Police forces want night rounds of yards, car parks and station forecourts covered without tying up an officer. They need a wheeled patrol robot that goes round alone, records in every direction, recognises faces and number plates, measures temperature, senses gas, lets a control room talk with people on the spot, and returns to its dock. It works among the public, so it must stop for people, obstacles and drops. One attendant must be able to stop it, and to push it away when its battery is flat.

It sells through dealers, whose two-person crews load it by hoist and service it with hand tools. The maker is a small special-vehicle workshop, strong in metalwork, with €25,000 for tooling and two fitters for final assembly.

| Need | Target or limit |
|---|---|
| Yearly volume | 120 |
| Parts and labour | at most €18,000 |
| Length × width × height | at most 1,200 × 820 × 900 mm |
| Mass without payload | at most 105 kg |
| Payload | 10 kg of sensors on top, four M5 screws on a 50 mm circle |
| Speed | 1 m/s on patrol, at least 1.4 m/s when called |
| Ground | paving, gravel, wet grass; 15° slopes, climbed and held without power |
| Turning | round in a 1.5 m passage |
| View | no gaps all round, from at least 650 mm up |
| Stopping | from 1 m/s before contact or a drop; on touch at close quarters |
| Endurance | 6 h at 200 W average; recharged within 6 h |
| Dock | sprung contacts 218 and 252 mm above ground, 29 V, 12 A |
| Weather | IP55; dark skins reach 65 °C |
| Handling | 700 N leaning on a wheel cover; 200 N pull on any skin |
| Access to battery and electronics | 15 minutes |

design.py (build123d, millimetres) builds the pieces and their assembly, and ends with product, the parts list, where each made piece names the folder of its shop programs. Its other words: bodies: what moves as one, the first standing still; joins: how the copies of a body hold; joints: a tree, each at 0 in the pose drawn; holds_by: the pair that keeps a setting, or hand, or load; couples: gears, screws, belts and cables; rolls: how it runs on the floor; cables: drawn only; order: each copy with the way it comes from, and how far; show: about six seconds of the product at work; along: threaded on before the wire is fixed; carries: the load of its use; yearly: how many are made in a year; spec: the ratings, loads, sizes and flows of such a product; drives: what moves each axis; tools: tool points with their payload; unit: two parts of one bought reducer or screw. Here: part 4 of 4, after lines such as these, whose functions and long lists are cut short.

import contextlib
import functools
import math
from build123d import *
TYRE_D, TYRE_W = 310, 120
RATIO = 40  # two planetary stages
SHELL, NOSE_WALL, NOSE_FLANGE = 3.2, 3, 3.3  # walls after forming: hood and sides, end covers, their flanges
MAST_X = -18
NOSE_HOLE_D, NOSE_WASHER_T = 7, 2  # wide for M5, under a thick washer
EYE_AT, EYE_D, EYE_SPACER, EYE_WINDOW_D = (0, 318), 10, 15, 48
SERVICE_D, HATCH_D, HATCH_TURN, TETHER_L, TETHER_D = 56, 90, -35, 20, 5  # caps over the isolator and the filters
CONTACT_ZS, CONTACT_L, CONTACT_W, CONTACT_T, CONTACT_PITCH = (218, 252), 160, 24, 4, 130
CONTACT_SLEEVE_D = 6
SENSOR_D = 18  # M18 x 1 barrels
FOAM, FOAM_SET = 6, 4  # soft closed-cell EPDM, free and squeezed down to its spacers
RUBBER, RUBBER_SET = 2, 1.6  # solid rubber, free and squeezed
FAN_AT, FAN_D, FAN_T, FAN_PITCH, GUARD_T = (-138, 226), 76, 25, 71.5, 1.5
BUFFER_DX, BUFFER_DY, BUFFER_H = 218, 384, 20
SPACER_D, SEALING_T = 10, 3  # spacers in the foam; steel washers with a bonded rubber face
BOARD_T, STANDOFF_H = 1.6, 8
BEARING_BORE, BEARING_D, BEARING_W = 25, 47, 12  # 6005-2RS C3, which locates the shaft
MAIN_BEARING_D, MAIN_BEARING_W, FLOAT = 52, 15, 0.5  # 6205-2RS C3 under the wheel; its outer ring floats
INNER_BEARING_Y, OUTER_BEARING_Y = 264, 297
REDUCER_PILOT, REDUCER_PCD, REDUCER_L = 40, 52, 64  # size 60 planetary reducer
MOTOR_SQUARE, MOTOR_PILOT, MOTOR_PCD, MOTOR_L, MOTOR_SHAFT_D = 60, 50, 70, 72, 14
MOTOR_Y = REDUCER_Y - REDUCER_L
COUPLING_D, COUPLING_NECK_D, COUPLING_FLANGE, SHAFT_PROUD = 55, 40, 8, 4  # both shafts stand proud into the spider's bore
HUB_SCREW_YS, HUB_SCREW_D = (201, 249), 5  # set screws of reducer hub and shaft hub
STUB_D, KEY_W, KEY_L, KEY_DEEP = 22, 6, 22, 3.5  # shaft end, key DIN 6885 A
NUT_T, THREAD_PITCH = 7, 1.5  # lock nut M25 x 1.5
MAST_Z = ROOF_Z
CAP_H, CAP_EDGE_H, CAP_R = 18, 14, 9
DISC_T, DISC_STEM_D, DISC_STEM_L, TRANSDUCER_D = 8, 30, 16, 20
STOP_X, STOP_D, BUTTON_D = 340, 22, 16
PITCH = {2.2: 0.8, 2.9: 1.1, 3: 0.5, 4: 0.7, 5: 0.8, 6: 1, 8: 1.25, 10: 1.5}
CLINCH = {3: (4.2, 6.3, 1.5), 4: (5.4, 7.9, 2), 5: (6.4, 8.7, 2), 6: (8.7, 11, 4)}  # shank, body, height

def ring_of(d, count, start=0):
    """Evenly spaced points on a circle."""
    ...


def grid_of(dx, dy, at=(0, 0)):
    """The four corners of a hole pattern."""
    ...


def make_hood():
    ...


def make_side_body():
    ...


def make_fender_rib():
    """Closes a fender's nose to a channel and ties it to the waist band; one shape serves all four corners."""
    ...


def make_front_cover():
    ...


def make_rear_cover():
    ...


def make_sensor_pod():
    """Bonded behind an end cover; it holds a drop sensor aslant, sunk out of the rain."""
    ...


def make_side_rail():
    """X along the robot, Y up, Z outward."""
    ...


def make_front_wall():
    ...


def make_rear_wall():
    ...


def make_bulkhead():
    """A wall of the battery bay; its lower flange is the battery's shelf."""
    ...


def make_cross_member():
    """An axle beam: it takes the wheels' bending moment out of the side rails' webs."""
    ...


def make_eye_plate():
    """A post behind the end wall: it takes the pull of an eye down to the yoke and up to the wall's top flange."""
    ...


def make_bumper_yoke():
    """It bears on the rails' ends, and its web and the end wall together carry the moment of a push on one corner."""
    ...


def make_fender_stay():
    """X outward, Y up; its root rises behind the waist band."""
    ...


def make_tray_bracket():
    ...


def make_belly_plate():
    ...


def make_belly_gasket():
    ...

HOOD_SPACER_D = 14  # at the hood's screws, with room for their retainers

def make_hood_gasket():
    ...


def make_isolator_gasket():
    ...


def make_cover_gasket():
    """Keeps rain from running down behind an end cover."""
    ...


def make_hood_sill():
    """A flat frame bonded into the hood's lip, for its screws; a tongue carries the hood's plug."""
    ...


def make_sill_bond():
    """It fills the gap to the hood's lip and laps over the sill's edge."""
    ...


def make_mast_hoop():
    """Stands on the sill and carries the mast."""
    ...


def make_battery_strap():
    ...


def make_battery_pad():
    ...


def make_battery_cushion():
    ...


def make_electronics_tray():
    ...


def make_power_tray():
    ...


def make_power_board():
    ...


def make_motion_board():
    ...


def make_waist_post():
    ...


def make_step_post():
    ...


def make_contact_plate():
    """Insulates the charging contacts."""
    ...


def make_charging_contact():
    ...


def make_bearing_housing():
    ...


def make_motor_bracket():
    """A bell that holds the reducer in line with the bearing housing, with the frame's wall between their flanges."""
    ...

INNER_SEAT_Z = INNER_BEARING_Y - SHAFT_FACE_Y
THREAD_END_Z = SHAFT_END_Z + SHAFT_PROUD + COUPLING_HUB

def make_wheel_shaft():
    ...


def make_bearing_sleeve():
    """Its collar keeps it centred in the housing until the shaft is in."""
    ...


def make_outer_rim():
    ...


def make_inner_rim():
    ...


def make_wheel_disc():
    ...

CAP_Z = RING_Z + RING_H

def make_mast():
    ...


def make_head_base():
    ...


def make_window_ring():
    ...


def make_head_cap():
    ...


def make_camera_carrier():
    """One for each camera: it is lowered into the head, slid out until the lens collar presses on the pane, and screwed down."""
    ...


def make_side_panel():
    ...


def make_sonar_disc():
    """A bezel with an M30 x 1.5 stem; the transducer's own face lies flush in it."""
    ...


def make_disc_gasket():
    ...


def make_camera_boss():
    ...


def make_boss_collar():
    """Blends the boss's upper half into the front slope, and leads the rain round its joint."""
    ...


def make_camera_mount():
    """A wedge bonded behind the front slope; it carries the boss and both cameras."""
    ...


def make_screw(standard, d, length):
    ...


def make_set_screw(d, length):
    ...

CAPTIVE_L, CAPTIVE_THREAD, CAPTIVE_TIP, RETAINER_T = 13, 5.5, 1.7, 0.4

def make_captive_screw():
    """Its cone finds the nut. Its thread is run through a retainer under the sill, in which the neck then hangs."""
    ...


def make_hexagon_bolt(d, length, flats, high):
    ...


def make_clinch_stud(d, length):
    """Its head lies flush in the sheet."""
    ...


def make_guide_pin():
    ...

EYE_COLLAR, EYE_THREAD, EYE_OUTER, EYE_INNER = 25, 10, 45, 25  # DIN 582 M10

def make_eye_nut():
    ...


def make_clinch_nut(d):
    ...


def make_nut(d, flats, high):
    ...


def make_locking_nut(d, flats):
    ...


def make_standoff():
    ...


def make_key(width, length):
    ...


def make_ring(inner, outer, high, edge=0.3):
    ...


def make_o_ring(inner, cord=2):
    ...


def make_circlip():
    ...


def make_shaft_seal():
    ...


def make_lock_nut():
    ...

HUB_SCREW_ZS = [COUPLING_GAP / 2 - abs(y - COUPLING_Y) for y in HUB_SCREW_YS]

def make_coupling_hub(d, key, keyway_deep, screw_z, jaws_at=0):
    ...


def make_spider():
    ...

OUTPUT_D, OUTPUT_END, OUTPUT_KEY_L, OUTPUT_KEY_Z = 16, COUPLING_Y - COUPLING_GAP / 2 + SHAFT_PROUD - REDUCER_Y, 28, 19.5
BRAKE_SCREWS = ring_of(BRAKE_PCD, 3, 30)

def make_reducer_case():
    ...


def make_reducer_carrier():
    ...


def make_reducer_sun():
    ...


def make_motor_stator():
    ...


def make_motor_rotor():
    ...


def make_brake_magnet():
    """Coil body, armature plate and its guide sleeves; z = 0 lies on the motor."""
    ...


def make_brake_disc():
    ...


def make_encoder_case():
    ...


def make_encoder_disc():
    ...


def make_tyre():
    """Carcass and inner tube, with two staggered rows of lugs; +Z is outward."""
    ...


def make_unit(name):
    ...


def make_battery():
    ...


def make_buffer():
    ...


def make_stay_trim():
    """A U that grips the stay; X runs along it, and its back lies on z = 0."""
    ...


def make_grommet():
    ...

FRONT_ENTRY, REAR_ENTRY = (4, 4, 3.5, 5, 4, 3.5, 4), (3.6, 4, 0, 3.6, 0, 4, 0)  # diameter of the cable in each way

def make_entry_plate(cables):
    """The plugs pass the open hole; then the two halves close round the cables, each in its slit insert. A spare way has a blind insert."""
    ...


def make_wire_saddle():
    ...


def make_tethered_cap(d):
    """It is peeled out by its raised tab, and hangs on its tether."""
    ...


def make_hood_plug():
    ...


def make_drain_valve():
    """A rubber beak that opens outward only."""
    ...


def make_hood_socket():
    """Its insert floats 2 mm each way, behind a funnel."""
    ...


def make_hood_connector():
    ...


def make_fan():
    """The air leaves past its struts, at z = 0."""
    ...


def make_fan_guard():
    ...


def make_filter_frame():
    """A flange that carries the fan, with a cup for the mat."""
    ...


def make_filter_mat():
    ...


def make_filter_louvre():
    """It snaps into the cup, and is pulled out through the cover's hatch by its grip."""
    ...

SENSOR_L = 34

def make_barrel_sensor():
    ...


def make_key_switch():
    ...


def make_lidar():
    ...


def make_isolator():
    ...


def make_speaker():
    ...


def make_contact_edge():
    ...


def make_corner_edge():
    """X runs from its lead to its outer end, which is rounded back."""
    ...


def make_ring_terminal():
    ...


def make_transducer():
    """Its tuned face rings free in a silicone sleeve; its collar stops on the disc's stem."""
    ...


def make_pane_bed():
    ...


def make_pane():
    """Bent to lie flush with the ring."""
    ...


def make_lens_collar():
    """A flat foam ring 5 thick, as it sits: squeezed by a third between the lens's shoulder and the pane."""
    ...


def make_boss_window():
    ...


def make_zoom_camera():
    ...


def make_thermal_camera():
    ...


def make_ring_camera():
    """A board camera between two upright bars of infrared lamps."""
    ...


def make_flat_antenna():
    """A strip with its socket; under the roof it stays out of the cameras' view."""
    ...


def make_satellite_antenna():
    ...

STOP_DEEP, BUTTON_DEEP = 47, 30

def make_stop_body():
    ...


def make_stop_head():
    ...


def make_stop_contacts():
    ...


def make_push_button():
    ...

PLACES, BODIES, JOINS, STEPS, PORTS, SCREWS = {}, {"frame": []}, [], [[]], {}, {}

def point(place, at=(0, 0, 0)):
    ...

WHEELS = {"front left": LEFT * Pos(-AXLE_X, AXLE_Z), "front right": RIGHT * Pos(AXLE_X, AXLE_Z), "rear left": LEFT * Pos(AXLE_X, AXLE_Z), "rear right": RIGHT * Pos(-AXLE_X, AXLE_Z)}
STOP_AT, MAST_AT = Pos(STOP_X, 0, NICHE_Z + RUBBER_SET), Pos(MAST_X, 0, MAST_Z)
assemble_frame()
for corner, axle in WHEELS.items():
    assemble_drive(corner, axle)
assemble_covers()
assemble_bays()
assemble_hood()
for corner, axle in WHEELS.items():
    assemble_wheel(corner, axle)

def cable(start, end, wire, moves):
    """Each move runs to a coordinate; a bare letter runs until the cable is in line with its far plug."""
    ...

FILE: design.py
WIRING = [
    # Battery circuit: fuse, isolator, live bar (1), contactors, drive bar (2), minus bar (3)
    ("Battery-1 plus", "Fuse holder-1 in", "10 red", "y,z396 x"),
    ("Fuse holder-1 out", "Isolator-1 in", "10 red", "y-68,z352 z300 x280 y208 z y"),
    ("Isolator-1 out", "Bus bar-1 e", "10 red", "x y212 x412 z y"),
    ("Bus bar-1 a", "Contactor-1 a", "10 red", "x412,z y-100 x"),
    ("Contactor-1 b", "Contactor-2 b", "10 red", ""),
    ("Contactor-2 a", "Bus bar-2 a", "10 red", "y x"),
    ("Battery-1 minus", "Bus bar-3 a", "10 black", "x144"),
    ("Bus bar-2 b", "Motor driver-1 plus", "6 red", "x136,z352 y220 x z264 y112 z"),
    ("Bus bar-3 b", "Motor driver-1 minus", "6 black", "z348 y-220 x z264 y-132 z"),
    ("Bus bar-2 d", "Motor driver-2 plus", "6 red", "x136 z252 x z212 y-32 z"),
    ("Bus bar-3 d", "Motor driver-2 minus", "6 black", "z336 x112 y116 z x"),
    ("Bus bar-1 b", "Precharge relay-1 in", "6 red", "x324,z y"),
    ("Precharge relay-1 out", "Bus bar-2 c", "6 red", "z368 y z"),
    ("Bus bar-1 c", "Branch fuse-1 in", "6 red", ""),
    ("Branch fuse-1 out", "Converter-1 in", "2.5 red", "y68,z336 x140 z252 y132 x z"),
    ("Bus bar-3 c", "Converter-1 minus", "2.5 black", "x184 y12 x140 z244 y x"),
    ("Converter-1 out", "Power board-1 plus", "1.3 red", "x168,z252 x144 z y-4 x"),
    ("Converter-1 return", "Power board-1 minus", "1.3 black", "z248 x140 y z312 x"),
    # Charging
    ("Ring terminal-2", "Charge diode-1 in", "2.5 red", "z224 x440 y-13 z272 y13 z194 y67 x404 z x292 y"),
    ("Charge diode-1 out", "Charge fuse-1 in", "2.5 red", "y-80 x"),
    ("Charge fuse-1 out", "Bus bar-1 d", "6 red", ""),
    ("Ring terminal-1", "Bus bar-3 e", "2.5 black", "y-13 z256 x440 y13 x468 z180 x438 y59 x404 z y"),
    # Motors
    ("Motor driver-1 phases2", "front left phases", "phases", "x-264 y-16 z160 y z"),
    ("Motor driver-1 hall2", "front left hall", "signal", "z264 x,y"),
    ("Motor driver-1 encoder2", "front left encoder", "signal", "x,y,z264"),
    ("Motor driver-1 phases1", "front right phases", "phases", "x-264 y16 z160 y z"),
    ("Motor driver-1 hall1", "front right hall", "signal", "z264 x,y"),
    ("Motor driver-1 encoder1", "front right encoder", "signal", "x,y,z264"),
    ("Motor driver-2 phases1", "rear left phases", "phases", "x264 y-16 z160 y z"),
    ("Motor driver-2 hall1", "rear left hall", "signal", "z264 x,y"),
    ("Motor driver-2 encoder1", "rear left encoder", "signal", "x,y,z264"),
    ("Motor driver-2 phases2", "rear right phases", "phases", "x264 y16 z160 y z"),
    ("Motor driver-2 hall2", "rear right hall", "signal", "z264 x,y"),
    ("Motor driver-2 encoder2", "rear right encoder", "signal", "x,y,z264"),
    # Outlets of the power board
    ("Power board-1 computer", "Computer-1 supply", "supply", "y-68,z308 x208 z y-200 x-284 y"),
    ("Power board-1 relay", "Safety relay-1 supply", "pair", "z x"),
    ("Power board-1 switch", "Ethernet switch-1 supply", "supply", "z332 x140 y200 z300 x-292 y z332 x"),
    ("Power board-1 router", "Router-1 supply", "pair", "z352 x216 y-212 x z"),
    ("Power board-1 amplifier", "Amplifier-1 supply", "pair", "z316 y192 x-172 z288 y z"),
    ("Power board-1 motion", "Motion board-1 supply", "pair", "y188,z312 x-144 z272 y80 z x-172 y"),
    ("Power board-1 fan1", "Fan-1", "pair", "z304 y196 x y"),
    ("Power board-1 fan2", "Fan-2", "pair", "x z328 y"),
    # Stop circuit
    ("Safety relay-1 stop", "Hood socket-1 stop", "safety", "z356 y x64 z312 x"),
    ("Safety relay-1 reset", "Hood socket-1 reset", "safety", "x264 z392 y-160 x108 y z"),
    ("Battery-1 wake", "Hood socket-1 wake", "pair", "x-16,z372 y-128 z x"),
    ("Safety relay-1 coil1", "Contactor-1 coil", "safety", "z356 x252 z384 y x"),
    ("Safety relay-1 coil2", "Contactor-2 coil", "safety", "z356 x256 z392 y x"),
    ("Safety relay-1 monitor", "Motion board-1 monitor", "safety", "x252 z y192 x"),
    ("Safety relay-1 check1", "Contactor-1 mirror", "pair", "y16 x"),
    ("Safety relay-1 check2", "Contactor-2 mirror", "pair", "x144 y-32 x"),
    ("Safety relay-1 precharge", "Precharge relay-1 coil", "safety", "z356 y108 x z384 y"),
    ("Safety relay-1 feed", "Field monitor-1 supply", "supply", "x160 z304 y188 x-140 y z240 x-196 z"),
    ("Safety relay-1 enable", "Field monitor-1 enable", "safety", "x152 z292 y184 x-116 z220 x-176 z y"),
    # Protective stop
    ("Field monitor-1 field", "Lidar-1 field", "safety", "x-284 y0 x-403 y-59 z180 x-440 y-28 x-488 y x"),
    ("Field monitor-1 select", "Lidar-1 select", "safety", "y68 z208 x-403 z180 y-75 x z148 y"),
    ("Field monitor-1 edge1", "Edge junction-1 loop", "safety", "y120 x-364 y-91 z152 x-403 z180 x z208 y"),
    ("Field monitor-1 edge2", "Edge junction-2 loop", "safety", "y188 x-112 z296 x140 y91 z264 x403 z180 x z208 y"),
    ("Field monitor-1 sto1", "Motor driver-1 sto", "safety", "x-188 y136 z y"),
    ("Field monitor-1 sto2", "Motor driver-2 sto", "safety", "y200 x-116 z292 x132 z264 y48 x172 z y"),
    ("Field monitor-1 speed1", "Motor driver-1 speed", "signal", "z124 y z"),
    ("Field monitor-1 speed2", "Motor driver-2 speed", "signal", "y204 x-112 z296 x136 z260 y48 x z"),
    # Each contact edge has its own plugged lead, with a service loop behind the cover
    ("Contact edge-1", "Edge junction-1 middle", "pair", "x-464 z176 x-492 z264 x-452 y-104 x-488 z y"),
    ("Corner edge-1", "Edge junction-1 near", "pair", "x-432 y-188 z212 y-216 z240 y x"),
    ("Corner edge-4", "Edge junction-1 far", "pair", "x-432 y57 z188 y31 z148 x z"),
    ("Contact edge-2", "Edge junction-2 middle", "pair", "x452 z264 y100 x488 z y"),
    ("Corner edge-3", "Edge junction-2 near", "pair", "x432 y188 z212 y216 z240 y x"),
    ("Corner edge-2", "Edge junction-2 far", "pair", "x432 y-57 z188 y-31 z148 x z"),
    # Brakes
    ("Field monitor-1 brakes", "Release unit-1 in", "safety", "x-176 y-132 z y"),
    ("Release unit-1 key", "Hood socket-1 release", "safety", "y-196 x-112 z316 x-84 y-168 x y"),
    ("Release unit-1 lock", "Safety relay-1 lock", "safety", "y-192 x-112 z288 x156 z360 x y"),
    ("Release unit-1 brake1", "front left brake", "pair", "y z"),
    ("Release unit-1 brake2", "front right brake", "pair", "z y"),
    ("Release unit-1 brake3", "rear left brake", "pair", "y-184 x-112 z288 x144 y z"),
    ("Release unit-1 brake4", "rear right brake", "pair", "y-188 x-116 z284 x144 y-68 z220 x264 y x"),
    # Buses of the motion board
    ("Motion board-1 drivers", "Field monitor-1 can", "bus", "x-184 y92 x-140 z x"),
    ("Field monitor-1 next", "Motor driver-1 can", "bus", "y z"),
    ("Motor driver-1 next", "Motor driver-2 can", "bus", "z196 y-88 x-132 z296 y-180 x112 z196 y-88 x y"),
    ("Motion board-1 battery", "Battery-1 data", "bus", "z x"),
    ("Motion board-1 link", "Computer-1 link", "bus", "x-260 y z"),
    # Sensor chains
    ("Motion board-1 front", "Ultrasonic sensor-2 in", "signal", "z308 x-400 y-83 z166 x-440 y-116 z292 y-166 z y"),
    ("Ultrasonic sensor-2 out", "Drop sensor-2 in", "signal", "z220 x-480 y-144 x z"),
    ("Drop sensor-2 out", "Drop sensor-1 in", "signal", "y-112 z204 x-480 y44 z276 x y144 z"),
    ("Drop sensor-1 out", "Ultrasonic sensor-1 in", "signal", "y152 z276 y z"),
    ("Ultrasonic sensor-1 out", "Gas sensor-1 in", "signal", "z272 y96 z236 y"),
    ("Motion board-1 rear", "Ultrasonic sensor-4 in", "signal", "z308 y192 x403 y83 z194 x440 y112 z300 x436,y166 z272 y z"),
    ("Ultrasonic sensor-4 out", "Drop sensor-4 in", "signal", "z264 y144 z x"),
    ("Drop sensor-4 out", "Drop sensor-3 in", "signal", "y152 x488 z280 y-144 x z"),
    ("Drop sensor-3 out", "Ultrasonic sensor-3 in", "signal", "y-152 z276 y z"),
    ("Ultrasonic sensor-3 out", "Dock eye-1 in", "signal", "z272 y"),
    ("Motion board-1 hood", "Hood socket-1 sonar", "signal", "x-136 y x"),
    # Network, radio, sound and cameras
    ("Ethernet switch-1 computer", "Computer-1 lan", "network", "z x-412 y"),
    ("Ethernet switch-1 router", "Router-1 lan", "network", "z340 x-308 y x"),
    ("Ethernet switch-1 lidar", "Lidar-1 data", "network", "x-392 z194 y-67 x z156 y"),
    ("Ethernet switch-1 camera", "Hood socket-1 zoom", "network", "y76 x-112 y z296 x"),
    ("Computer-1 thermal", "Hood socket-1 thermal", "signal", "y-120 x-148 z296 y x"),
    ("Computer-1 gnss", "Satellite receiver-1 data", "signal", "x,z352 y"),
    ("Computer-1 audio", "Amplifier-1 line", "pair", "x-308 y x"),
    ("Computer-1 mic", "Microphone-1 lead", "pair", "x-392 y-92 z166 y-67 x-438 y z"),
    ("Amplifier-1 speaker", "Speaker-1", "pair", "x-308 y-8 x-404 y-83 z194 x-460 y-108 z312 x-432 y z"),
    ("Satellite receiver-1 antenna", "Hood socket-1 gnss", "coax", "z324 x-256 z304 y x"),
    ("Router-1 mobile", "Hood socket-1 mobile", "coax", "x-160 z292 y-184 x y"),
    ("Router-1 local", "Hood socket-1 local", "coax", "x-164 z292 y x"),
    ("Computer-1 cam1", "Hood socket-1 cam1", "coax", "y,z"),
    ("Computer-1 cam2", "Hood socket-1 cam2", "coax", "z x-124 y"),
    ("Computer-1 cam3", "Hood socket-1 cam3", "coax", "z372 y-200 z x"),
    ("Computer-1 cam4", "Hood socket-1 cam4", "coax", "x-140 y-184 x z324 y"),
    ("Computer-1 cam5", "Hood socket-1 cam5", "coax", "y-80 x-144 y x"),
    ("Computer-1 cam6", "Hood socket-1 cam6", "coax", "z352 x-120 y"),
    # In the hood
    ("Hood connector-1 stop", "Stop contacts-1 stop", "safety", "z468 x z"),
    ("Hood connector-1 release", "Release switch-1 in", "safety", "z y-176 x"),
    ("Release switch-1 out", "Stop contacts-1 release", "safety", "z x312 y"),
    ("Hood connector-1 reset", "Push button-2", "safety", "x336 y x"),
    ("Hood connector-1 wake", "Push button-1", "pair", "z x"),
    ("Hood connector-1 sonar", "Transducer-1 in", "signal", "z520 x-36 y x"),
    ("Transducer-1 out", "Transducer-3 in", "signal", "y-184,z620 x-152 y z"),
    ("Transducer-3 out", "Transducer-4 in", "signal", "y176 x"),
    ("Transducer-4 out", "Transducer-2 in", "signal", "y188,z620 y-176 z"),
    ("Hood connector-1 zoom", "Zoom camera-1", "network", "z620 x y"),
    ("Hood connector-1 thermal", "Thermal camera-1", "signal", "z620 x-236 y x"),
    ("Hood connector-1 gnss", "Satellite antenna-1", "coax", "y-156,z452 z624 x y-36 z"),
    ("Hood connector-1 mobile", "Flat antenna-1", "coax", "z620 x128 y z596 x"),
    ("Hood connector-1 local", "Flat antenna-2", "coax", "z624 x y-20 z596 y"),
    ("Ring camera-1", "Hood connector-1 cam1", "coax", "y-20 x-12 z596 y x"),
    ("Ring camera-2", "Hood connector-1 cam2", "coax", "z732 y-12 x-28 z588 y z460 x-60 z"),
    ("Ring camera-3", "Hood connector-1 cam3", "coax", "x-12 y-16 z592 y x"),
    ("Ring camera-4", "Hood connector-1 cam4", "coax", "x y-20 z596 y"),
    ("Ring camera-5", "Hood connector-1 cam5", "coax", "x,y-12,z712 z588 y"),
    ("Ring camera-6", "Hood connector-1 cam6", "coax", "x-24 z600 y-156 x-44 z x"),
]


def placed(name, piece):
    return [place * piece for place in PLACES[name]]


if __name__ == "__main__":
    assembly = Compound(children=[
        *placed("Side rail", make_side_rail()),  # Side rail
        *placed("Bulkhead", make_bulkhead()),  # Bulkhead
        *placed("Cross member", make_cross_member()),  # Cross member
        *placed("Front wall", make_front_wall()),  # Front wall
        *placed("Rear wall", make_rear_wall()),  # Rear wall
        *placed("Tray bracket", make_tray_bracket()),  # Tray bracket
        *placed("Clinch nut M6", make_clinch_nut(6)),  # Clinch nut M6
        *placed("Clinch nut M5", make_clinch_nut(5)),  # Clinch nut M5
        *placed("Clinch nut M4", make_clinch_nut(4)),  # Clinch nut M4
        *placed("Fender stay", make_fender_stay()),  # Fender stay
        *placed("Clinch stud M4x10", make_clinch_stud(4, 10)),  # Clinch stud M4x10
        *placed("Eye plate", make_eye_plate()),  # Eye plate
        *placed("Bumper yoke", make_bumper_yoke()),  # Bumper yoke
        *placed("Guide pin", make_guide_pin()),  # Guide pin
        *placed("Stay trim", make_stay_trim()),  # Stay trim
        *placed("Eye spacer", make_ring(10.5, EYE_COLLAR, EYE_SPACER)),  # Eye spacer
        *placed("Eye nut", make_eye_nut()),  # Eye nut
        *placed("Eye seal", make_ring(10.2, 18, 1.5, 0)),  # Eye seal
        *placed("Hexagon bolt M10x30", make_hexagon_bolt(EYE_D, 30, 16, 6.4)),  # Hexagon bolt M10x30
        *placed("Grommet", make_grommet()),  # Grommet
        *placed("Front entry plate", make_entry_plate(FRONT_ENTRY)),  # Front entry plate
        *placed("Battery pad", make_battery_pad()),  # Battery pad
        *placed("Battery cushion", make_battery_cushion()),  # Battery cushion
        *placed("Motor driver", make_unit("Motor driver")),  # Motor driver
        *placed("Release unit", make_unit("Release unit")),  # Release unit
        *placed("Field monitor", make_unit("Field monitor")),  # Field monitor
        *placed("Converter", make_unit("Converter")),  # Converter
        *placed("Edge junction", make_unit("Edge junction")),  # Edge junction
        *placed("Button screw M4x6", make_screw("ISO7380", 4, 6)),  # Button screw M4x6
        *placed("Filter frame", make_filter_frame()),  # Filter frame
        *placed("Filter mat", make_filter_mat()),  # Filter mat
        *placed("Filter louvre", make_filter_louvre()),  # Filter louvre
        *placed("Fan", make_fan()),  # Fan
        *placed("Fan guard", make_fan_guard()),  # Fan guard
        *placed("Cap screw M4x35", make_screw("ISO4762", 4, 35)),  # Cap screw M4x35
        *placed("Rear entry plate", make_entry_plate(REAR_ENTRY)),  # Rear entry plate
        *placed("Reducer case", make_reducer_case()),  # Reducer case
        *placed("Reducer carrier", make_reducer_carrier()),  # Reducer carrier
        *placed("Reducer sun", make_reducer_sun()),  # Reducer sun
        *placed("Reducer key", make_key(5, OUTPUT_KEY_L)),  # Reducer key
        *placed("Motor bracket", make_motor_bracket()),  # Motor bracket
        *placed("Cap screw M5x16", make_screw("ISO4762", 5, 16)),  # Cap screw M5x16
        *placed("Reducer hub", make_coupling_hub(OUTPUT_D, 5, 2.3, HUB_SCREW_ZS[0])),  # Reducer hub
        *placed("Set screw M5x10", make_set_screw(5, 10)),  # Set screw M5x10
        *placed("Spider", make_spider()),  # Spider
        *placed("Bolt O-ring", make_o_ring(9)),  # Bolt O-ring
        *placed("Motor stator", make_motor_stator()),  # Motor stator
        *placed("Motor rotor", make_motor_rotor()),  # Motor rotor
        *placed("Motor key", make_key(5, 12)),  # Motor key
        *placed("Brake key", make_key(2, 8)),  # Brake key
        *placed("Brake magnet", make_brake_magnet()),  # Brake magnet
        *placed("Brake disc", make_brake_disc()),  # Brake disc
        *placed("Encoder case", make_encoder_case()),  # Encoder case
        *placed("Encoder disc", make_encoder_disc()),  # Encoder disc
        *placed("Cap screw M3x40", make_screw("ISO4762", 3, 40)),  # Cap screw M3x40
        *placed("Bearing housing", make_bearing_housing()),  # Bearing housing
        *placed("Bearing outer ring", make_ring(32.5, BEARING_D, BEARING_W)),  # Bearing outer ring
        *placed("Bearing inner ring", make_ring(BEARING_BORE, 32, BEARING_W)),  # Bearing inner ring
        *placed("Main bearing outer ring", make_ring(34.1, MAIN_BEARING_D, MAIN_BEARING_W)),  # Main bearing outer ring
        *placed("Main bearing inner ring", make_ring(BEARING_BORE, 33.6, MAIN_BEARING_W)),  # Main bearing inner ring
        *placed("Circlip", make_circlip()),  # Circlip
        *placed("Bearing sleeve", make_bearing_sleeve()),  # Bearing sleeve
        *placed("Shaft seal", make_shaft_seal()),  # Shaft seal
        *placed("Wheel shaft", make_wheel_shaft()),  # Wheel shaft
        *placed("Lock nut", make_lock_nut()),  # Lock nut
        *placed("Shaft key", make_key(KEY_W, KEY_L)),  # Shaft key
        *placed("Shaft hub", make_coupling_hub(STUB_D, KEY_W, 2.8, HUB_SCREW_ZS[1], 60)),  # Shaft hub
        *placed("Set screw M5x6", make_set_screw(5, 6)),  # Set screw M5x6
        *placed("Button screw M6x8", make_screw("ISO7380", 6, 8)),  # Button screw M6x8
        *placed("Housing O-ring", make_o_ring(68)),  # Housing O-ring
        *placed("Cap screw M8x25", make_screw("ISO4762", 8, 25)),  # Cap screw M8x25
        *placed("Side body", make_side_body()),  # Side body
        *placed("Waist post", make_waist_post()),  # Waist post
        *placed("Step post", make_step_post()),  # Step post
        *placed("Fender rib", make_fender_rib()),  # Fender rib
        *placed("Corner edge", make_corner_edge()),  # Corner edge
        *placed("Sealing washer", make_ring(6.4, 16, SEALING_T)),  # Sealing washer
        *placed("Button screw M6x20", make_screw("ISO7380", 6, 20)),  # Button screw M6x20
        *placed("Large washer M5", make_ring(5.3, 15, NOSE_WASHER_T, 0)),  # Large washer M5
        *placed("Button screw M5x12", make_screw("ISO7380", 5, 12)),  # Button screw M5x12
        *placed("Lidar", make_lidar()),  # Lidar
        *placed("Button screw M4x8", make_screw("ISO7380", 4, 8)),  # Button screw M4x8
        *placed("Isolator", make_isolator()),  # Isolator
        *placed("Isolator gasket", make_isolator_gasket()),  # Isolator gasket
        *placed("Button screw M4x12", make_screw("ISO7380", 4, 12)),  # Button screw M4x12
        *placed("Cover gasket", make_cover_gasket()),  # Cover gasket
        *placed("Spacer M5", make_ring(5.3, SPACER_D, FOAM_SET, 0)),  # Spacer M5
        *placed("Front cover", make_front_cover()),  # Front cover
        *placed("Filter cap", make_tethered_cap(HATCH_D)),  # Filter cap
        *placed("Sensor seal", make_ring(SENSOR_D + 0.2, 24, RUBBER)),  # Sensor seal
        *placed("Ultrasonic sensor", make_barrel_sensor()),  # Ultrasonic sensor
        *placed("Sensor nut", make_nut(SENSOR_D, 24, 4)),  # Sensor nut
        *placed("Drop sensor", make_barrel_sensor()),  # Drop sensor
        *placed("Sensor pod", make_sensor_pod()),  # Sensor pod
        *placed("Wire saddle", make_wire_saddle()),  # Wire saddle
        *placed("Microphone", make_barrel_sensor()),  # Microphone
        *placed("Gas sensor", make_barrel_sensor()),  # Gas sensor
        *placed("Speaker", make_speaker()),  # Speaker
        *placed("Button screw M3x10", make_screw("ISO7380", 3, 10)),  # Button screw M3x10
        *placed("Locking nut M3", make_locking_nut(3, 5.5)),  # Locking nut M3
        *placed("Washer M5", make_ring(5.3, 10, 1, 0)),  # Washer M5
        *placed("Button screw M5x14", make_screw("ISO7380", 5, 14)),  # Button screw M5x14
        *placed("Contact edge", make_contact_edge()),  # Contact edge
        *placed("Cap screw M5x20", make_screw("ISO4762", 5, 20)),  # Cap screw M5x20
        *placed("Locking nut M5", make_locking_nut(5, 8)),  # Locking nut M5
        *placed("Rear cover", make_rear_cover()),  # Rear cover
        *placed("Dock eye", make_barrel_sensor()),  # Dock eye
        *placed("Release switch", make_key_switch()),  # Release switch
        *placed("Service plug", make_tethered_cap(SERVICE_D)),  # Service plug
        *placed("Contact plate", make_contact_plate()),  # Contact plate
        *placed("Contact sleeve", make_ring(4.2, CONTACT_SLEEVE_D, NOSE_WALL + CONTACT_T, 0)),  # Contact sleeve
        *placed("Charging contact", make_charging_contact()),  # Charging contact
        *placed("Countersunk screw M4x20", make_screw("ISO10642", 4, 20)),  # Countersunk screw M4x20
        *placed("Ring terminal", make_ring_terminal()),  # Ring terminal
        *placed("Washer M4", make_ring(4.3, 9, 0.8, 0)),  # Washer M4
        *placed("Locking nut M4", make_locking_nut(4, 7)),  # Locking nut M4
        *placed("Belly gasket", make_belly_gasket()),  # Belly gasket
        *placed("Spacer M6", make_ring(6.4, SPACER_D, FOAM_SET, 0)),  # Spacer M6
        *placed("Belly plate", make_belly_plate()),  # Belly plate
        *placed("Drain valve", make_drain_valve()),  # Drain valve
        *placed("Button screw M6x16", make_screw("ISO7380", 6, 16)),  # Button screw M6x16
        *placed("Battery", make_battery()),  # Battery
        *placed("Battery strap", make_battery_strap()),  # Battery strap
        *placed("Button screw M6x12", make_screw("ISO7380", 6, 12)),  # Button screw M6x12
        *placed("Buffer", make_buffer()),  # Buffer
        *placed("Electronics tray", make_electronics_tray()),  # Electronics tray
        *placed("Clinch nut M3", make_clinch_nut(3)),  # Clinch nut M3
        *placed("Standoff", make_standoff()),  # Standoff
        *placed("Motion board", make_motion_board()),  # Motion board
        *placed("Button screw M3x6", make_screw("ISO7380", 3, 6)),  # Button screw M3x6
        *placed("Computer", make_unit("Computer")),  # Computer
        *placed("Ethernet switch", make_unit("Ethernet switch")),  # Ethernet switch
        *placed("Router", make_unit("Router")),  # Router
        *placed("Satellite receiver", make_unit("Satellite receiver")),  # Satellite receiver
        *placed("Amplifier", make_unit("Amplifier")),  # Amplifier
        *placed("Power tray", make_power_tray()),  # Power tray
        *placed("Power board", make_power_board()),  # Power board
        *placed("Fuse holder", make_unit("Fuse holder")),  # Fuse holder
        *placed("Bus bar", make_unit("Bus bar")),  # Bus bar
        *placed("Contactor", make_unit("Contactor")),  # Contactor
        *placed("Safety relay", make_unit("Safety relay")),  # Safety relay
        *placed("Branch fuse", make_unit("Branch fuse")),  # Branch fuse
        *placed("Charge fuse", make_unit("Charge fuse")),  # Charge fuse
        *placed("Charge diode", make_unit("Charge diode")),  # Charge diode
        *placed("Precharge relay", make_unit("Precharge relay")),  # Precharge relay
        *placed("Hood socket", make_hood_socket()),  # Hood socket
        *placed("Hood gasket", make_hood_gasket()),  # Hood gasket
        *placed("Hood spacer", make_ring(10, HOOD_SPACER_D, FOAM_SET, 0)),  # Hood spacer
        *placed("Hood", make_hood()),  # Hood
        *placed("Side panel", make_side_panel()),  # Side panel
        *placed("Disc gasket", make_disc_gasket()),  # Disc gasket
        *placed("Sonar disc", make_sonar_disc()),  # Sonar disc
        *placed("Disc nut", make_nut(DISC_STEM_D, 36, 6)),  # Disc nut
        *placed("Transducer", make_transducer()),  # Transducer
        *placed("Camera mount", make_camera_mount()),  # Camera mount
        *placed("Camera boss", make_camera_boss()),  # Camera boss
        *placed("Boss collar", make_boss_collar()),  # Boss collar
        *placed("Boss window", make_boss_window()),  # Boss window
        *placed("Zoom camera", make_zoom_camera()),  # Zoom camera
        *placed("Cap screw M4x16", make_screw("ISO4762", 4, 16)),  # Cap screw M4x16
        *placed("Thermal camera", make_thermal_camera()),  # Thermal camera
        *placed("Tapping screw 2.9x13", make_screw("TAPPING", 2.9, 13)),  # Tapping screw 2.9x13
        *placed("Panel seal", make_ring(BUTTON_D + 0.1, 22, RUBBER, 0)),  # Panel seal
        *placed("Flat antenna", make_flat_antenna()),  # Flat antenna
        *placed("Satellite antenna", make_satellite_antenna()),  # Satellite antenna
        *placed("Stop seal", make_ring(STOP_D + 0.1, 29.5, RUBBER, 0)),  # Stop seal
        *placed("Stop body", make_stop_body()),  # Stop body
        *placed("Stop head", make_stop_head()),  # Stop head
        *placed("Stop nut", make_nut(STOP_D, 26, 6)),  # Stop nut
        *placed("Stop contacts", make_stop_contacts()),  # Stop contacts
        *placed("Push button", make_push_button()),  # Push button
        *placed("Panel nut", make_nut(BUTTON_D, 19, 2.8)),  # Panel nut
        *placed("Hood sill", make_hood_sill()),  # Hood sill
        *placed("Mast hoop", make_mast_hoop()),  # Mast hoop
        *placed("Hood connector", make_hood_connector()),  # Hood connector
        *placed("Mast", make_mast()),  # Mast
        *placed("Foot O-ring", make_o_ring(140, 3)),  # Foot O-ring
        *placed("Sill bond", make_sill_bond()),  # Sill bond
        *placed("Neck O-ring", make_o_ring(94)),  # Neck O-ring
        *placed("Head base", make_head_base()),  # Head base
        *placed("Head O-ring", make_o_ring(120)),  # Head O-ring
        *placed("Window ring", make_window_ring()),  # Window ring
        *placed("Cap screw M4x20", make_screw("ISO4762", 4, 20)),  # Cap screw M4x20
        *placed("Pane bed", make_pane_bed()),  # Pane bed
        *placed("Pane", make_pane()),  # Pane
        *placed("Camera carrier", make_camera_carrier()),  # Camera carrier
        *placed("Ring camera", make_ring_camera()),  # Ring camera
        *placed("Lens collar", make_lens_collar()),  # Lens collar
        *placed("Tapping screw 2.2x6.5", make_screw("TAPPING", 2.2, 6.5)),  # Tapping screw 2.2x6.5
        *placed("Cap screw M3x10", make_screw("ISO4762", 3, 10)),  # Cap screw M3x10
        *placed("Head cap", make_head_cap()),  # Head cap
        *placed("Cap screw M3x12", make_screw("ISO4762", 3, 12)),  # Cap screw M3x12
        *placed("Captive screw", make_captive_screw()),  # Captive screw
        *placed("Screw retainer", make_ring(5, 9, RETAINER_T, 0)),  # Screw retainer
        *placed("Hood plug", make_hood_plug()),  # Hood plug
        *placed("Inner rim", make_inner_rim()),  # Inner rim
        *placed("Tyre", make_tyre()),  # Tyre
        *placed("Outer rim", make_outer_rim()),  # Outer rim
        *placed("Wheel disc", make_wheel_disc()),  # Wheel disc
        *placed("Cap screw M8x20", make_screw("ISO4762", 8, 20)),  # Cap screw M8x20
    ])


def thread(d, z0, z1, at=((0, 0),), male=False, pitch=None):
    return [{"male": male, "d": d, "pitch": pitch or PITCH[d], "from": [u, v, z0], "to": [u, v, z1]} for u, v in at]


def hub_thread(keyway_r, z):
    return [{"male": False, "d": HUB_SCREW_D, "pitch": PITCH[HUB_SCREW_D], "from": [0, COUPLING_NECK_D / 2, z], "to": [0, keyway_r, z]}]


def made(name, material, finish, **more):
    return {name: {"folder": name.lower().replace(" ", "_"), "material": material, "finish": finish, **more}}


def bought(name, sold_as, material, finish, grams, **more):
    return {name: {"bought": sold_as, "material": material, "finish": finish, "grams": grams, **more}}


BODY_PAINT, FRAME_PAINT, MAST_PAINT, HEAD_PAINT = "#38444f paint", "#15181b paint", "#2f3b52 paint", "#73879a paint"
S235, S355, AL5052, AL6061 = "mild steel S235", "structural steel S355", "aluminium 5052-H32", "aluminium 6061-T6"
REDUCER = "planetary gearbox size 60, two stages 40:1, 40 N m, 64 N m peak, keyed 16 mm output and 14 mm input"
MOTOR = "brushless motor 60 mm, 24 V 335 W, 4000 rpm, 0.8 N m at 16.5 A, Hall sensors, 8 mm rear shaft, steel brake face"
BRAKE = "power-off holding brake for a 60 mm motor, 1 N m, 24 V 11 W, keyed 8 mm hub"
ENCODER = "hollow-shaft optical encoder, 1024 lines, 5 V, bore 8 with a flat"
STOP = "sealed mushroom emergency stop for a 22 mm hole, IP65, latching, three break contacts 24 V 3 A"
ENTRY = "split snap-in cable entry for a 50 mm hole, seven slit inserts for leads with plugs, IP65"
FILTER = "splash-proof filter housing for an 80 mm fan, IP55, with gasket, threaded inserts and snap-in louvre"
SEALANT = "elastic polyurethane adhesive sealant"
BARREL = thread(SENSOR_D, 0, -SENSOR_L, male=True, pitch=1)
MOTOR_NM, MOTOR_RPM, MOTOR_AMPS, DRIVER_AMPS, EFFICIENCY = 0.8, 4000, 16.5, 25, 0.9
WHEEL_NM = round(MOTOR_NM * RATIO * EFFICIENCY)
PEAK_NM = int(MOTOR_NM * DRIVER_AMPS / MOTOR_AMPS * RATIO * EFFICIENCY)

product = {
    "name": "Police patrol robot",
    "yearly": 120,
    "pieces": {
        **made("Hood", "ASA", "#485663 paint"),
        **made("Side body", "ASA", BODY_PAINT),
        **made("Front cover", "ASA", "#1c2227 paint"),
        **made("Rear cover", "ASA", "#1c2227 paint"),
        **made("Side panel", "acrylic", "#f4f6f8 plastic"),
        **made("Fender rib", "ABS", "black plastic"),
        **made("Side rail", S355, FRAME_PAINT),
        **made("Bumper yoke", S355, FRAME_PAINT),
        **made("Fender stay", S355, FRAME_PAINT),
        **made("Front wall", S235, FRAME_PAINT),
        **made("Rear wall", S235, FRAME_PAINT),
        **made("Bulkhead", S235, FRAME_PAINT),
        **made("Cross member", S235, FRAME_PAINT),
        **made("Eye plate", S355, FRAME_PAINT),
        **made("Tray bracket", S235, FRAME_PAINT),
        **made("Battery strap", S235, "zinc steel"),
        **made("Belly plate", AL5052, FRAME_PAINT),
        **made("Hood sill", AL5052, "aluminium"),
        **made("Mast hoop", AL5052, "aluminium"),
        **made("Electronics tray", AL5052, "aluminium"),
        **made("Power tray", AL5052, "aluminium"),
        **made("Belly gasket", "foam", "black rubber"),
        **made("Disc gasket", "rubber EPDM", "black rubber"),
        **made("Isolator gasket", "rubber EPDM", "black rubber"),
        **made("Cover gasket", "foam", "black rubber"),
        **made("Hood gasket", "foam", "black rubber"),
        **made("Battery pad", "foam", "black rubber"),
        **made("Battery cushion", "rubber EPDM", "black rubber"),
        **made("Waist post", "ABS", "black plastic"),
        **made("Step post", "ABS", "black plastic"),
        **made("Contact plate", "acetal (POM)", "black plastic"),
        **made("Charging contact", "copper", "nickel"),
        **made("Power board", "FR4", "green plastic"),
        **made("Motion board", "FR4", "green plastic"),
        **made("Bearing housing", AL6061, "black anodised aluminium"),
        **made("Motor bracket", AL6061, "aluminium"),
        **made("Wheel shaft", "alloy steel 42CrMo4", "zinc steel", threads=thread(BEARING_BORE, THREAD_END_Z, INNER_SEAT_Z, male=True, pitch=THREAD_PITCH)),
        **made("Bearing sleeve", "steel C45", "blackened steel"),
        **made("Outer rim", AL5052, "#1f2327 paint"),
        **made("Inner rim", AL5052, "#1f2327 paint"),
        **made("Wheel disc", AL6061, "#b9c2cb paint"),
        **made("Mast", AL6061, MAST_PAINT),
        **made("Head base", AL6061, HEAD_PAINT),
        **made("Window ring", AL6061, HEAD_PAINT),
        **made("Head cap", AL6061, HEAD_PAINT),
        **made("Camera carrier", "PA12", "black plastic"),
        **made("Camera mount", "PA12", "black plastic"),
        **made("Sensor pod", "PA12", "black plastic"),
        **made("Boss collar", "PA12", "#6b7b8a plastic"),
        **made("Camera boss", AL6061, "#425260 paint"),
        **made("Sonar disc", AL6061, "#9eabb6 paint", threads=thread(DISC_STEM_D, -DISC_STEM_L, -3, male=True, pitch=THREAD_PITCH)),
        # Screws in metal threads carry a locking patch, which also seals those that come in from outside
        **{name: {"bought": f"{standard} {'' if standard == 'TAPPING' else 'M'}{d}x{length}", "finish": "#202326 paint" if d == 8 else "stainless steel"} for name, (standard, d, length) in SCREWS.items()},
        **{f"Clinch nut M{d}": {"bought": f"CLINCH M{d}"} for d in CLINCH},
        **{f"Set screw {size}": {"bought": f"ISO4026 {size}", "finish": "stainless steel"} for size in ("M5x6", "M5x10")},
        **{f"Locking nut M{d}": {"bought": f"ISO10511 M{d}", "finish": "stainless steel"} for d in (3, 4, 5)},
        **{f"Washer M{d}": {"bought": f"ISO7089 M{d}", "finish": "stainless steel"} for d in (4, 5)},
        "Bearing outer ring": {"bought": "BEARING 6005"},
        "Bearing inner ring": {"bought": "BEARING 6005"},
        "Main bearing outer ring": {"bought": "BEARING 6205"},
        "Main bearing inner ring": {"bought": "BEARING 6205"},
        "Hexagon bolt M10x30": {"bought": "ISO4017 M10x30", "finish": "zinc steel"},
        "Clinch stud M4x10": {"bought": "STUD M4x10"},
        "Housing O-ring": {"bought": "ORING 68x2"},
        "Bolt O-ring": {"bought": "ORING 9x2"},
        "Foot O-ring": {"bought": "ORING 140x3"},
        "Neck O-ring": {"bought": "ORING 94x2"},
        "Head O-ring": {"bought": "ORING 120x2"},
        **bought("Spacer M5", "stainless distance ring 10 x 5.3 x 4", "stainless steel 304", "stainless steel", 1.8),
        **bought("Hood spacer", "stainless distance ring 14 x 10 x 4", "stainless steel 304", "stainless steel", 2.4),
        **bought("Large washer M5", "thick washer DIN 7349 M5, 15 x 2, stainless", "stainless steel 304", "stainless steel", 2.4),
        **bought("Stay trim", "self-adhesive EPDM edge trim, U for 2.5 mm sheet, 80 long", "rubber", "black rubber", 2.7),
        **bought("Spacer M6", "stainless distance ring 10 x 6.4 x 4", "stainless steel 304", "stainless steel", 1.4),
        **bought("Contact sleeve", "brass distance tube 6 x 4.2 x 7", "brass C360", "nickel", 0.8),
        **bought("Sealing washer", "stainless washer with a bonded EPDM face, 16 x 6.4 x 3", "stainless steel 304", "stainless steel", 1.8),
        **bought("Sill bond", SEALANT, "rubber", "black rubber", 310),
        **bought("Pane bed", SEALANT, "rubber", "black rubber", 2),
        **bought("Circlip", "bore circlip DIN 472 47 x 1.75, groove 49.5 x 1.85", "spring steel", "blackened steel", 6.5, flexible=True),
        **bought("Shaft seal", "rotary shaft seal 30 x 55 x 7, type AS, nbr", "rubber", "black rubber", 22),
        **bought("Lock nut", "self-locking slotted bearing nut M25x1.5", "steel C45", "steel", 28, threads=thread(BEARING_BORE, 0, NUT_T, pitch=THREAD_PITCH)),
        **bought("Shaft key", "round-ended shaft key 6 x 6, 22 long", "steel C45", "steel", 5.9),
        **bought("Reducer key", "round-ended shaft key 5 x 5, 28 long", "steel C45", "steel", 5.3),
        **bought("Motor key", "round-ended shaft key 5 x 5, 12 long", "steel C45", "steel", 2.1),
        **bought("Brake key", "round-ended shaft key 2 x 2, 8 long", "steel C45", "steel", 0.2),
        **bought("Reducer hub", "steel jaw coupling hub size 24, bore 16 with keyway and M5 tapped hole", "steel C45", "steel", 310, threads=hub_thread(OUTPUT_D / 2 + 2.3, HUB_SCREW_ZS[0])),
        **bought("Shaft hub", "high-strength aluminium jaw coupling hub size 24, bore 22 with keyway and M5 tapped hole", "aluminium 7075-T6", "aluminium", 100, threads=hub_thread(STUB_D / 2 + 2.8, HUB_SCREW_ZS[1])),
        **bought("Spider", "jaw coupling spider size 24, 98 Shore A, 60 N m, 120 N m peak", "TPU", "red plastic", 17),
        **bought("Reducer case", REDUCER, "steel C45", "blackened steel", 720, threads=thread(5, 0, -11, ring_of(REDUCER_PCD, 4, 45)) + thread(5, -REDUCER_L, 11 - REDUCER_L, ring_of(MOTOR_PCD, 4, 45))),
        **bought("Reducer carrier", REDUCER, "case-hardening steel 16MnCr5", "steel", 240),
        **bought("Reducer sun", REDUCER, "case-hardening steel 16MnCr5", "steel", 70),
        **bought("Motor stator", MOTOR, "steel DC01", "black paint", 790, threads=thread(3, -MOTOR_L, 10 - MOTOR_L, BRAKE_SCREWS)),
        **bought("Motor rotor", MOTOR, "steel C45", "steel", 355),
        **bought("Brake magnet", BRAKE, S235, "zinc steel", 305),
        **bought("Brake disc", BRAKE, S235, "blackened steel", 25),
        **bought("Encoder case", ENCODER, AL6061, "aluminium", 45),
        **bought("Encoder disc", ENCODER, "stainless steel 304", "steel", 8),
        **bought("Tyre", f"pneumatic bar-tread tyre {TYRE_D} x {TYRE_W} for an 8 inch split rim, with inner tube and bent valve TR87, 100 kg", "rubber", "#24282b rubber", 1900),
        **bought("Battery", "lithium iron phosphate battery pack 25.6 V 50 Ah, with protection, thermistor and carrying handle", "ABS", "#2456a0 plastic", 11000),
        **bought("Motor driver", "dual brushless motor driver 24 V, 2 x 25 A, CAN, two-channel safe torque off, Hall and encoder inputs, isolated encoder outputs", AL6061, "#3a3f45 paint", 520),
        **bought("Computer", "passively cooled navigation and video computer 24 V 45 W, six camera inputs", AL6061, "#555b62 paint", 950),
        **bought("Ethernet switch", "Ethernet switch 12 V 4 W, powers its devices", "steel DC01", "#27364a paint", 190),
        **bought("Router", "4G and Wi-Fi router 12 V 5 W", AL6061, "#c8ccd0 paint", 180),
        **bought("Satellite receiver", "differential satellite receiver with inertial unit, 5 V 2 W", AL6061, "#b03028 paint", 80),
        **bought("Amplifier", "audio amplifier 12 V 5 W", AL6061, "black paint", 70),

        **bought("Safety relay", "two-channel emergency stop relay 24 V: stop button and interlock inputs, feedback loops, instant and delayed 4 A contacts, manual reset", "PA6", "yellow plastic", 320),
        **bought("Field monitor", "safety controller 24 V 3 W for mobile robots: safe speed and direction from four encoders, field switching, contact edge inputs, automatic restart, two-channel 4 A outputs, CAN", "PA6", "yellow plastic", 220),
        **bought("Edge junction", "sealed series junction for three plugged contact edges, IP67", "PA6", "yellow plastic", 40),
        **bought("Contactor", "sealed DC contactor 100 A, coil 24 V 2 W with suppressor, mirror contact", "PA6", "black plastic", 190),
        **bought("Fuse holder", "fuse holder with bolt-down fuse 60 A 32 V", "PA6", "#c0281e plastic", 60),
        **bought("Branch fuse", "fuse holder with blade fuse 15 A 32 V, stud terminals", "PA6", "#c0281e plastic", 35),
        **bought("Charge fuse", "fuse holder with blade fuse 20 A 32 V, stud terminals", "PA6", "#c0281e plastic", 35),
        **bought("Charge diode", "ideal blocking diode module 30 A 60 V, stud terminals", AL6061, "black paint", 45),
        **bought("Precharge relay", "precharge module: force-guided relay 24 V with a 10 ohm 25 W resistor", "PA6", "black plastic", 80),
        **bought("Converter", "buck-boost converter, 18 to 36 V in, 24 V 200 W out, limited to 8.3 A", AL6061, "aluminium", 260),
        **bought("Release unit", "hold-to-run brake release unit 24 V 2 A: four coil outputs, force-guided changeover relay with interlock contact, its own trickle-charged 10 Wh nickel-metal hydride cells", "ABS", "grey plastic", 240),
        **bought("Release switch", "key switch M18, spring return, 24 V 3 A, IP67", "stainless steel 304", "stainless steel", 35, threads=BARREL),
        **bought("Hood socket", "floating blind-mate socket: nine coaxial, one Ethernet and twenty-two signal contacts of 3 A", "PA6", "grey plastic", 110),
        **bought("Hood connector", "blind-mate plug: nine coaxial, one Ethernet and twenty-two signal contacts of 3 A", "PA6", "grey plastic", 100),
        **bought("Guide pin", "stainless guide pin 8 x 28 with tapered nose, collar and M5 stud", "stainless steel 304", "stainless steel", 13, threads=thread(5, 0, -7, male=True)),
        **bought("Captive screw", "stainless floating captive socket screw M5x13 with flange, reduced shank and cone point", "stainless steel 304", "stainless steel", 5, threads=thread(5, CAPTIVE_THREAD - CAPTIVE_L, -CAPTIVE_L, male=True)),
        **bought("Screw retainer", "stainless threaded retaining washer for an M5 captive screw, 9 x 0.4", "stainless steel 304", "stainless steel", 0.15),
        **bought("Hood plug", "EPDM blanking grommet for a 28 mm hole, IP67", "rubber", "#485663 rubber", 4),
        **bought("Drain valve", "snap-in rubber duckbill drain valve for a 12 mm hole", "rubber", "black rubber", 1.5),
        **bought("Eye nut", "eye nut DIN582 M10, 230 kg along its thread and 115 kg across, steel C15E, zinc-plated", "forged steel C15E", "zinc steel", 90, threads=thread(EYE_D, 0, EYE_THREAD)),
        **bought("Eye spacer", "steel distance sleeve 25 x 10.5 x 15, zinc-plated", S235, "zinc steel", 47),
        **bought("Eye seal", "stainless bonded seal washer 18 x 10.2 x 1.5", "stainless steel 304", "stainless steel", 1.5),
        **bought("Lens collar", "self-adhesive black foam ring for a 13 mm lens", "foam", "black rubber", 0.1),
        **bought("Bus bar", "insulated bus bar 100 A with five studs", "PA6", "#8a6a3a plastic", 90),
        **bought("Isolator", "battery isolator switch 100 A 48 V, IP67", "PA6", "#c0281e plastic", 160),
        **bought("Fan", "axial fan 80 x 80 x 25, 12 V 2 W, 64 m3/h", "PBT-GF30", "black plastic", 74),
        **bought("Fan guard", "steel finger guard, 71.5 mm between screws", "steel DC01", "chrome", 16),
        **bought("Sensor seal", "flat EPDM sealing washer for an M18 barrel", "rubber", "black rubber", 0.5),
        **bought("Panel seal", "flat EPDM sealing washer for an M16 stud", "rubber", "black rubber", 0.4),
        **bought("Stop seal", "flat EPDM sealing washer for a 22 mm control", "rubber", "black rubber", 0.7),
        **bought("Filter frame", FILTER, "ABS", "grey plastic", 36, threads=thread(4, 0, 10, grid_of(FAN_PITCH, FAN_PITCH))),
        **bought("Filter louvre", FILTER, "ABS", "grey plastic", 13),
        **bought("Filter mat", "washable open-cell filter mat, 80 across and 6 thick", "foam", "white plastic", 1),
        **bought("Filter cap", "rubber cap for a 90 mm hole, with pull tab and tether", "rubber", "black rubber", 27),
        **bought("Buffer", "rubber buffer mount 20 x 20 M6, stud 18 mm and tapped hole", "rubber", "black rubber", 20, threads=thread(6, 0, -18, male=True) + thread(6, BUFFER_H, BUFFER_H - 7)),
        **bought("Standoff", "hexagon standoff M3 x 8, male-female, brass", "brass C360", "brass", 1.7, threads=thread(3, 0, -6, male=True) + thread(3, STANDOFF_H, STANDOFF_H - 5.5)),
        **bought("Grommet", "open rubber grommet for a 50 mm hole in 1.5 mm sheet, bore 42", "rubber", "black rubber", 9),
        **bought("Front entry plate", ENTRY, "rubber", "grey rubber", 16),
        **bought("Rear entry plate", ENTRY, "rubber", "grey rubber", 16),
        **bought("Wire saddle", "self-adhesive nylon wire saddle, opening 22 x 22", "PA6", "white plastic", 1.5),
        **bought("Service plug", "rubber cap for a 56 mm hole, with pull tab and tether", "rubber", "black rubber", 13),
        **bought("Lidar", "solid-state lidar 12 V 8 W, IP67, with four protective fields, two-channel inputs that select them and a two-channel output", AL6061, "#15181c paint", 480),
        **bought("Ultrasonic sensor", "ultrasonic range sensor M18, 5 V, RS-485, IP67", "PBT-GF30", "#20252a plastic", 20, threads=BARREL),
        **bought("Drop sensor", "multi-zone infrared distance sensor M18, field 16 degrees, range 2 m, 5 V, RS-485, IP67", "PBT-GF30", "#20252a plastic", 20, threads=BARREL),
        **bought("Dock eye", "infrared docking beacon receiver M18, 5 V, RS-485, IP67", "PBT-GF30", "#401418 plastic", 20, threads=BARREL),
        **bought("Gas sensor", "gas sensor probe M18 with membrane, 5 V, RS-485", "PBT-GF30", "grey plastic", 22, threads=BARREL),
        **bought("Microphone", "panel microphone M18 with membrane, IP65", "PBT-GF30", "grey plastic", 15, threads=BARREL),
        **bought("Sensor nut", "thin panel nut M18x1, hexagon 24", "brass C360", "nickel", 7, threads=thread(SENSOR_D, 0, 4, pitch=1)),
        **bought("Panel nut", "thin panel nut M16x1, hexagon 19, 2.8 thick, brass", "brass C360", "nickel", 3, threads=thread(BUTTON_D, 0, 2.8, pitch=1)),
        **bought("Disc nut", "brass gland locknut M30x1.5, hexagon 36", "brass C360", "nickel", 21, threads=thread(DISC_STEM_D, 0, 6, pitch=THREAD_PITCH)),
        **bought("Speaker", "weatherproof loudspeaker 66 x 66 x 33, 4 ohm, 5 W", "steel DC01", "black paint", 138),
        **bought("Contact edge", "safety contact edge 24 x 44 on its aluminium rail, 450 long, with plugged lead", AL6061, "black rubber", 326),
        **bought("Corner edge", "self-adhesive safety contact edge 16 x 20, 105 long, with end cap and plugged lead", "rubber", "black rubber", 23),
        **bought("Ring terminal", "flag ring terminal M4 for 2.5 mm2", "copper", "tin", 2),
        **bought("Transducer", "flush ultrasonic sensor 40 kHz with painted face, silicone sleeve and driver, 5 V, RS-485, IP67", "PBT-GF30", "#9eabb6 paint", 14),
        **bought("Pane", "bent, coated glass pane 56 x 44 x 2", "glass", "clear", 12),
        **bought("Boss window", "coated glass window 50 x 3", "glass", "clear", 15),
        **bought("Zoom camera", "low-light zoom camera for faces and plates, 12 V 4 W", AL6061, "black paint", 170),
        **bought("Thermal camera", "thermal camera 384 x 288 in a sealed barrel with germanium window, 5 V 1 W", AL6061, "#20252a paint", 85),
        **bought("Ring camera", "board camera 1080p, 80 degrees, with two infrared lamp bars, 1 W over coax", "ABS", "#2c3a4e plastic", 22),
        **bought("Flat antenna", "flat wide-band antenna for 4G and Wi-Fi, 110 x 30 x 5, self-adhesive", "ABS", "black plastic", 20),
        **bought("Satellite antenna", "active multi-band satellite antenna, self-adhesive", "ABS", "white plastic", 110),
        **bought("Stop body", STOP, "PA6", "yellow plastic", 14, threads=thread(STOP_D, -0.5, -13, male=True, pitch=THREAD_PITCH)),
        **bought("Stop head", STOP, "PA6", "red plastic", 14),
        **bought("Stop nut", STOP, "PA6", "grey plastic", 4, threads=thread(STOP_D, 0, 6, pitch=THREAD_PITCH)),
        **bought("Stop contacts", STOP, "PA6", "grey plastic", 28),
        **bought("Push button", "sealed push button 16 mm, 24 V 2 A, IP67", "stainless steel 304", "stainless steel", 14, threads=thread(BUTTON_D, 0, -BUTTON_DEEP, male=True, pitch=1)),
    },
    "bodies": BODIES,
    "joins": JOINS,
    "joints": [
        *[{"name": f"{corner} {part}", "type": "hinge", "on": "frame", "moves": f"{corner} {part}", "at": point(axle, (0, 0, y)), "axis": [0, -1, 0]}
          for corner, axle in WHEELS.items() for part, y in (("wheel", OUTER_BEARING_Y), ("rotor", MOTOR_Y - MOTOR_L / 2))],
        {"name": "stop button", "type": "slide", "on": "frame", "moves": "stop button", "at": point(STOP_AT), "axis": [0, 0, -1], "range": [0, 5], "holds_by": ["Stop body-1", "Stop head-1"]},
    ],
    "couples": [{"follows": corner + " rotor", "drive": corner + " wheel", "ratio": RATIO, "between": [f"Reducer sun-{k}", f"Reducer carrier-{k}"], "unit": True} for k, corner in enumerate(WHEELS, 1)],
    # It patrols at 1 m/s and stops within 230 mm on wet paving, inside the 470 mm of the drop sensors and the 600 mm of the lidar's field.
    # The motion board caps it at 1.4 m/s, downhill at 1 m/s from 2 degrees and at 0.5 m/s from 10 degrees.
    # In reverse, at the dock and beside obstacles it creeps at 0.08 m/s: a contact edge switches in 5 mm and it stands 9 mm later.
    "drives": [{"joint": corner + " wheel", "by": [f"Motor stator-{k}", f"Motor rotor-{k}"], "rated": WHEEL_NM, "peak": PEAK_NM, "speed": 6 * MOTOR_RPM / RATIO, "brake": True} for k, corner in enumerate(WHEELS, 1)],
    "rolls": {"along": [-1, 0, 0], "wheels": [[corner + " wheel", f"Tyre-{k}"] for k, corner in enumerate(WHEELS, 1)]},
    "tools": [{"on": "Head cap-1", "at": [MAST_X, 0, MAST_Z + CAP_Z + CAP_H], "payload_kg": 10}],  # added sensors, estimated, on the cap's four M5
    "carries": [{"on": ["Head cap-1"], "newtons": 100}],
    # Supply rails:
    #   25.6 V, 60 A: battery, fuse, isolator, live bar; back by the minus bar; 10 mm2.
    #   Drive rail, 50 A (each driver draws 25 A at most): live bar, two contactors in series, drive bar, both drivers; 6 mm2 to each.
    #   Branch, 15 A: live bar, branch fuse, converter; 2.5 mm2.  24 V regulated, 8 A: converter to power board; 1.3 mm2.
    #   24 V, 4.5 A: power board to computer, and to safety relay and contactor coils, looped on to field monitor and brakes.
    #   12 V, 3 A: power board to switch (lidar, zoom camera), router, amplifier, fans.  5 V, 1.5 A: power board to motion board and its sensor lines.
    #   Charge, 29 V 12 A: contacts, blocking diode, 20 A fuse, live bar, and so through isolator and main fuse; 2.5 mm2. Off the dock the contacts are dead.
    # Each axle's driver takes the phases, Hall sensors and encoders of its two motors; the motion board commands both by CAN.
    # Ultrasonic, drop, gas and dock sensors hang in three RS-485 chains on the motion board. Ring cameras, thermal camera, microphone and
    # satellite receiver go to the computer. All leads of hood and head pass the hood's connector, so a lifted hood is a stop.
    # Emergency stop: the stop button opens the safety relay, which drops both contactors and the field monitor's enable, and stays open until
    # the reset button is pressed. It resets only if the mirror contacts of both contactors and the precharge relay are shut; it then fills the
    # drivers' capacitors through 10 ohm for 0.5 s before the contactors close. The other push button wakes the pack.
    # Protective stop: the lidar's field and the contact edges (three in series at each end) go to the field monitor. It drops the drivers' safe
    # torque off inputs and the brakes' 24 V, leaves the contactors shut, and restarts by itself 2 s after the way is clear. From the drivers'
    # encoder outputs it selects the lidar's field: 600 mm on patrol, less when slow or turning, none at creep speed. While a field or an edge is
    # tripped, the motion board may ask by CAN to creep away from it; the monitor allows that direction only, and 0.08 m/s at most.
    # Brakes: their 24 V never comes from the drive rail, and passes the release unit straight to the four coils. To push a dead robot, the key is
    # held turned: the unit's relay then feeds the coils from its own cells, through the key and a third contact of the stop button, and its
    # interlock contact opens the safety relay. Letting go or striking the button sets the brakes at once.
    "cables": [cable(*lead) for lead in WIRING],
    "order": STEPS[0],
    "show": [
        {"move": {"roll": 900}, "seconds": 2},
        {"move": {"roll": -500}, "seconds": 2.5},
        {"move": {"roll": 0}, "seconds": 1},
        {"move": {"stop button": 5}, "seconds": 0.5},
    ],
    "spec": {"size": [1084, 740, 801], "grams": 80000, "volts": 25.6, "watts": 200, "ip": 55, "run_hours": 6},
}
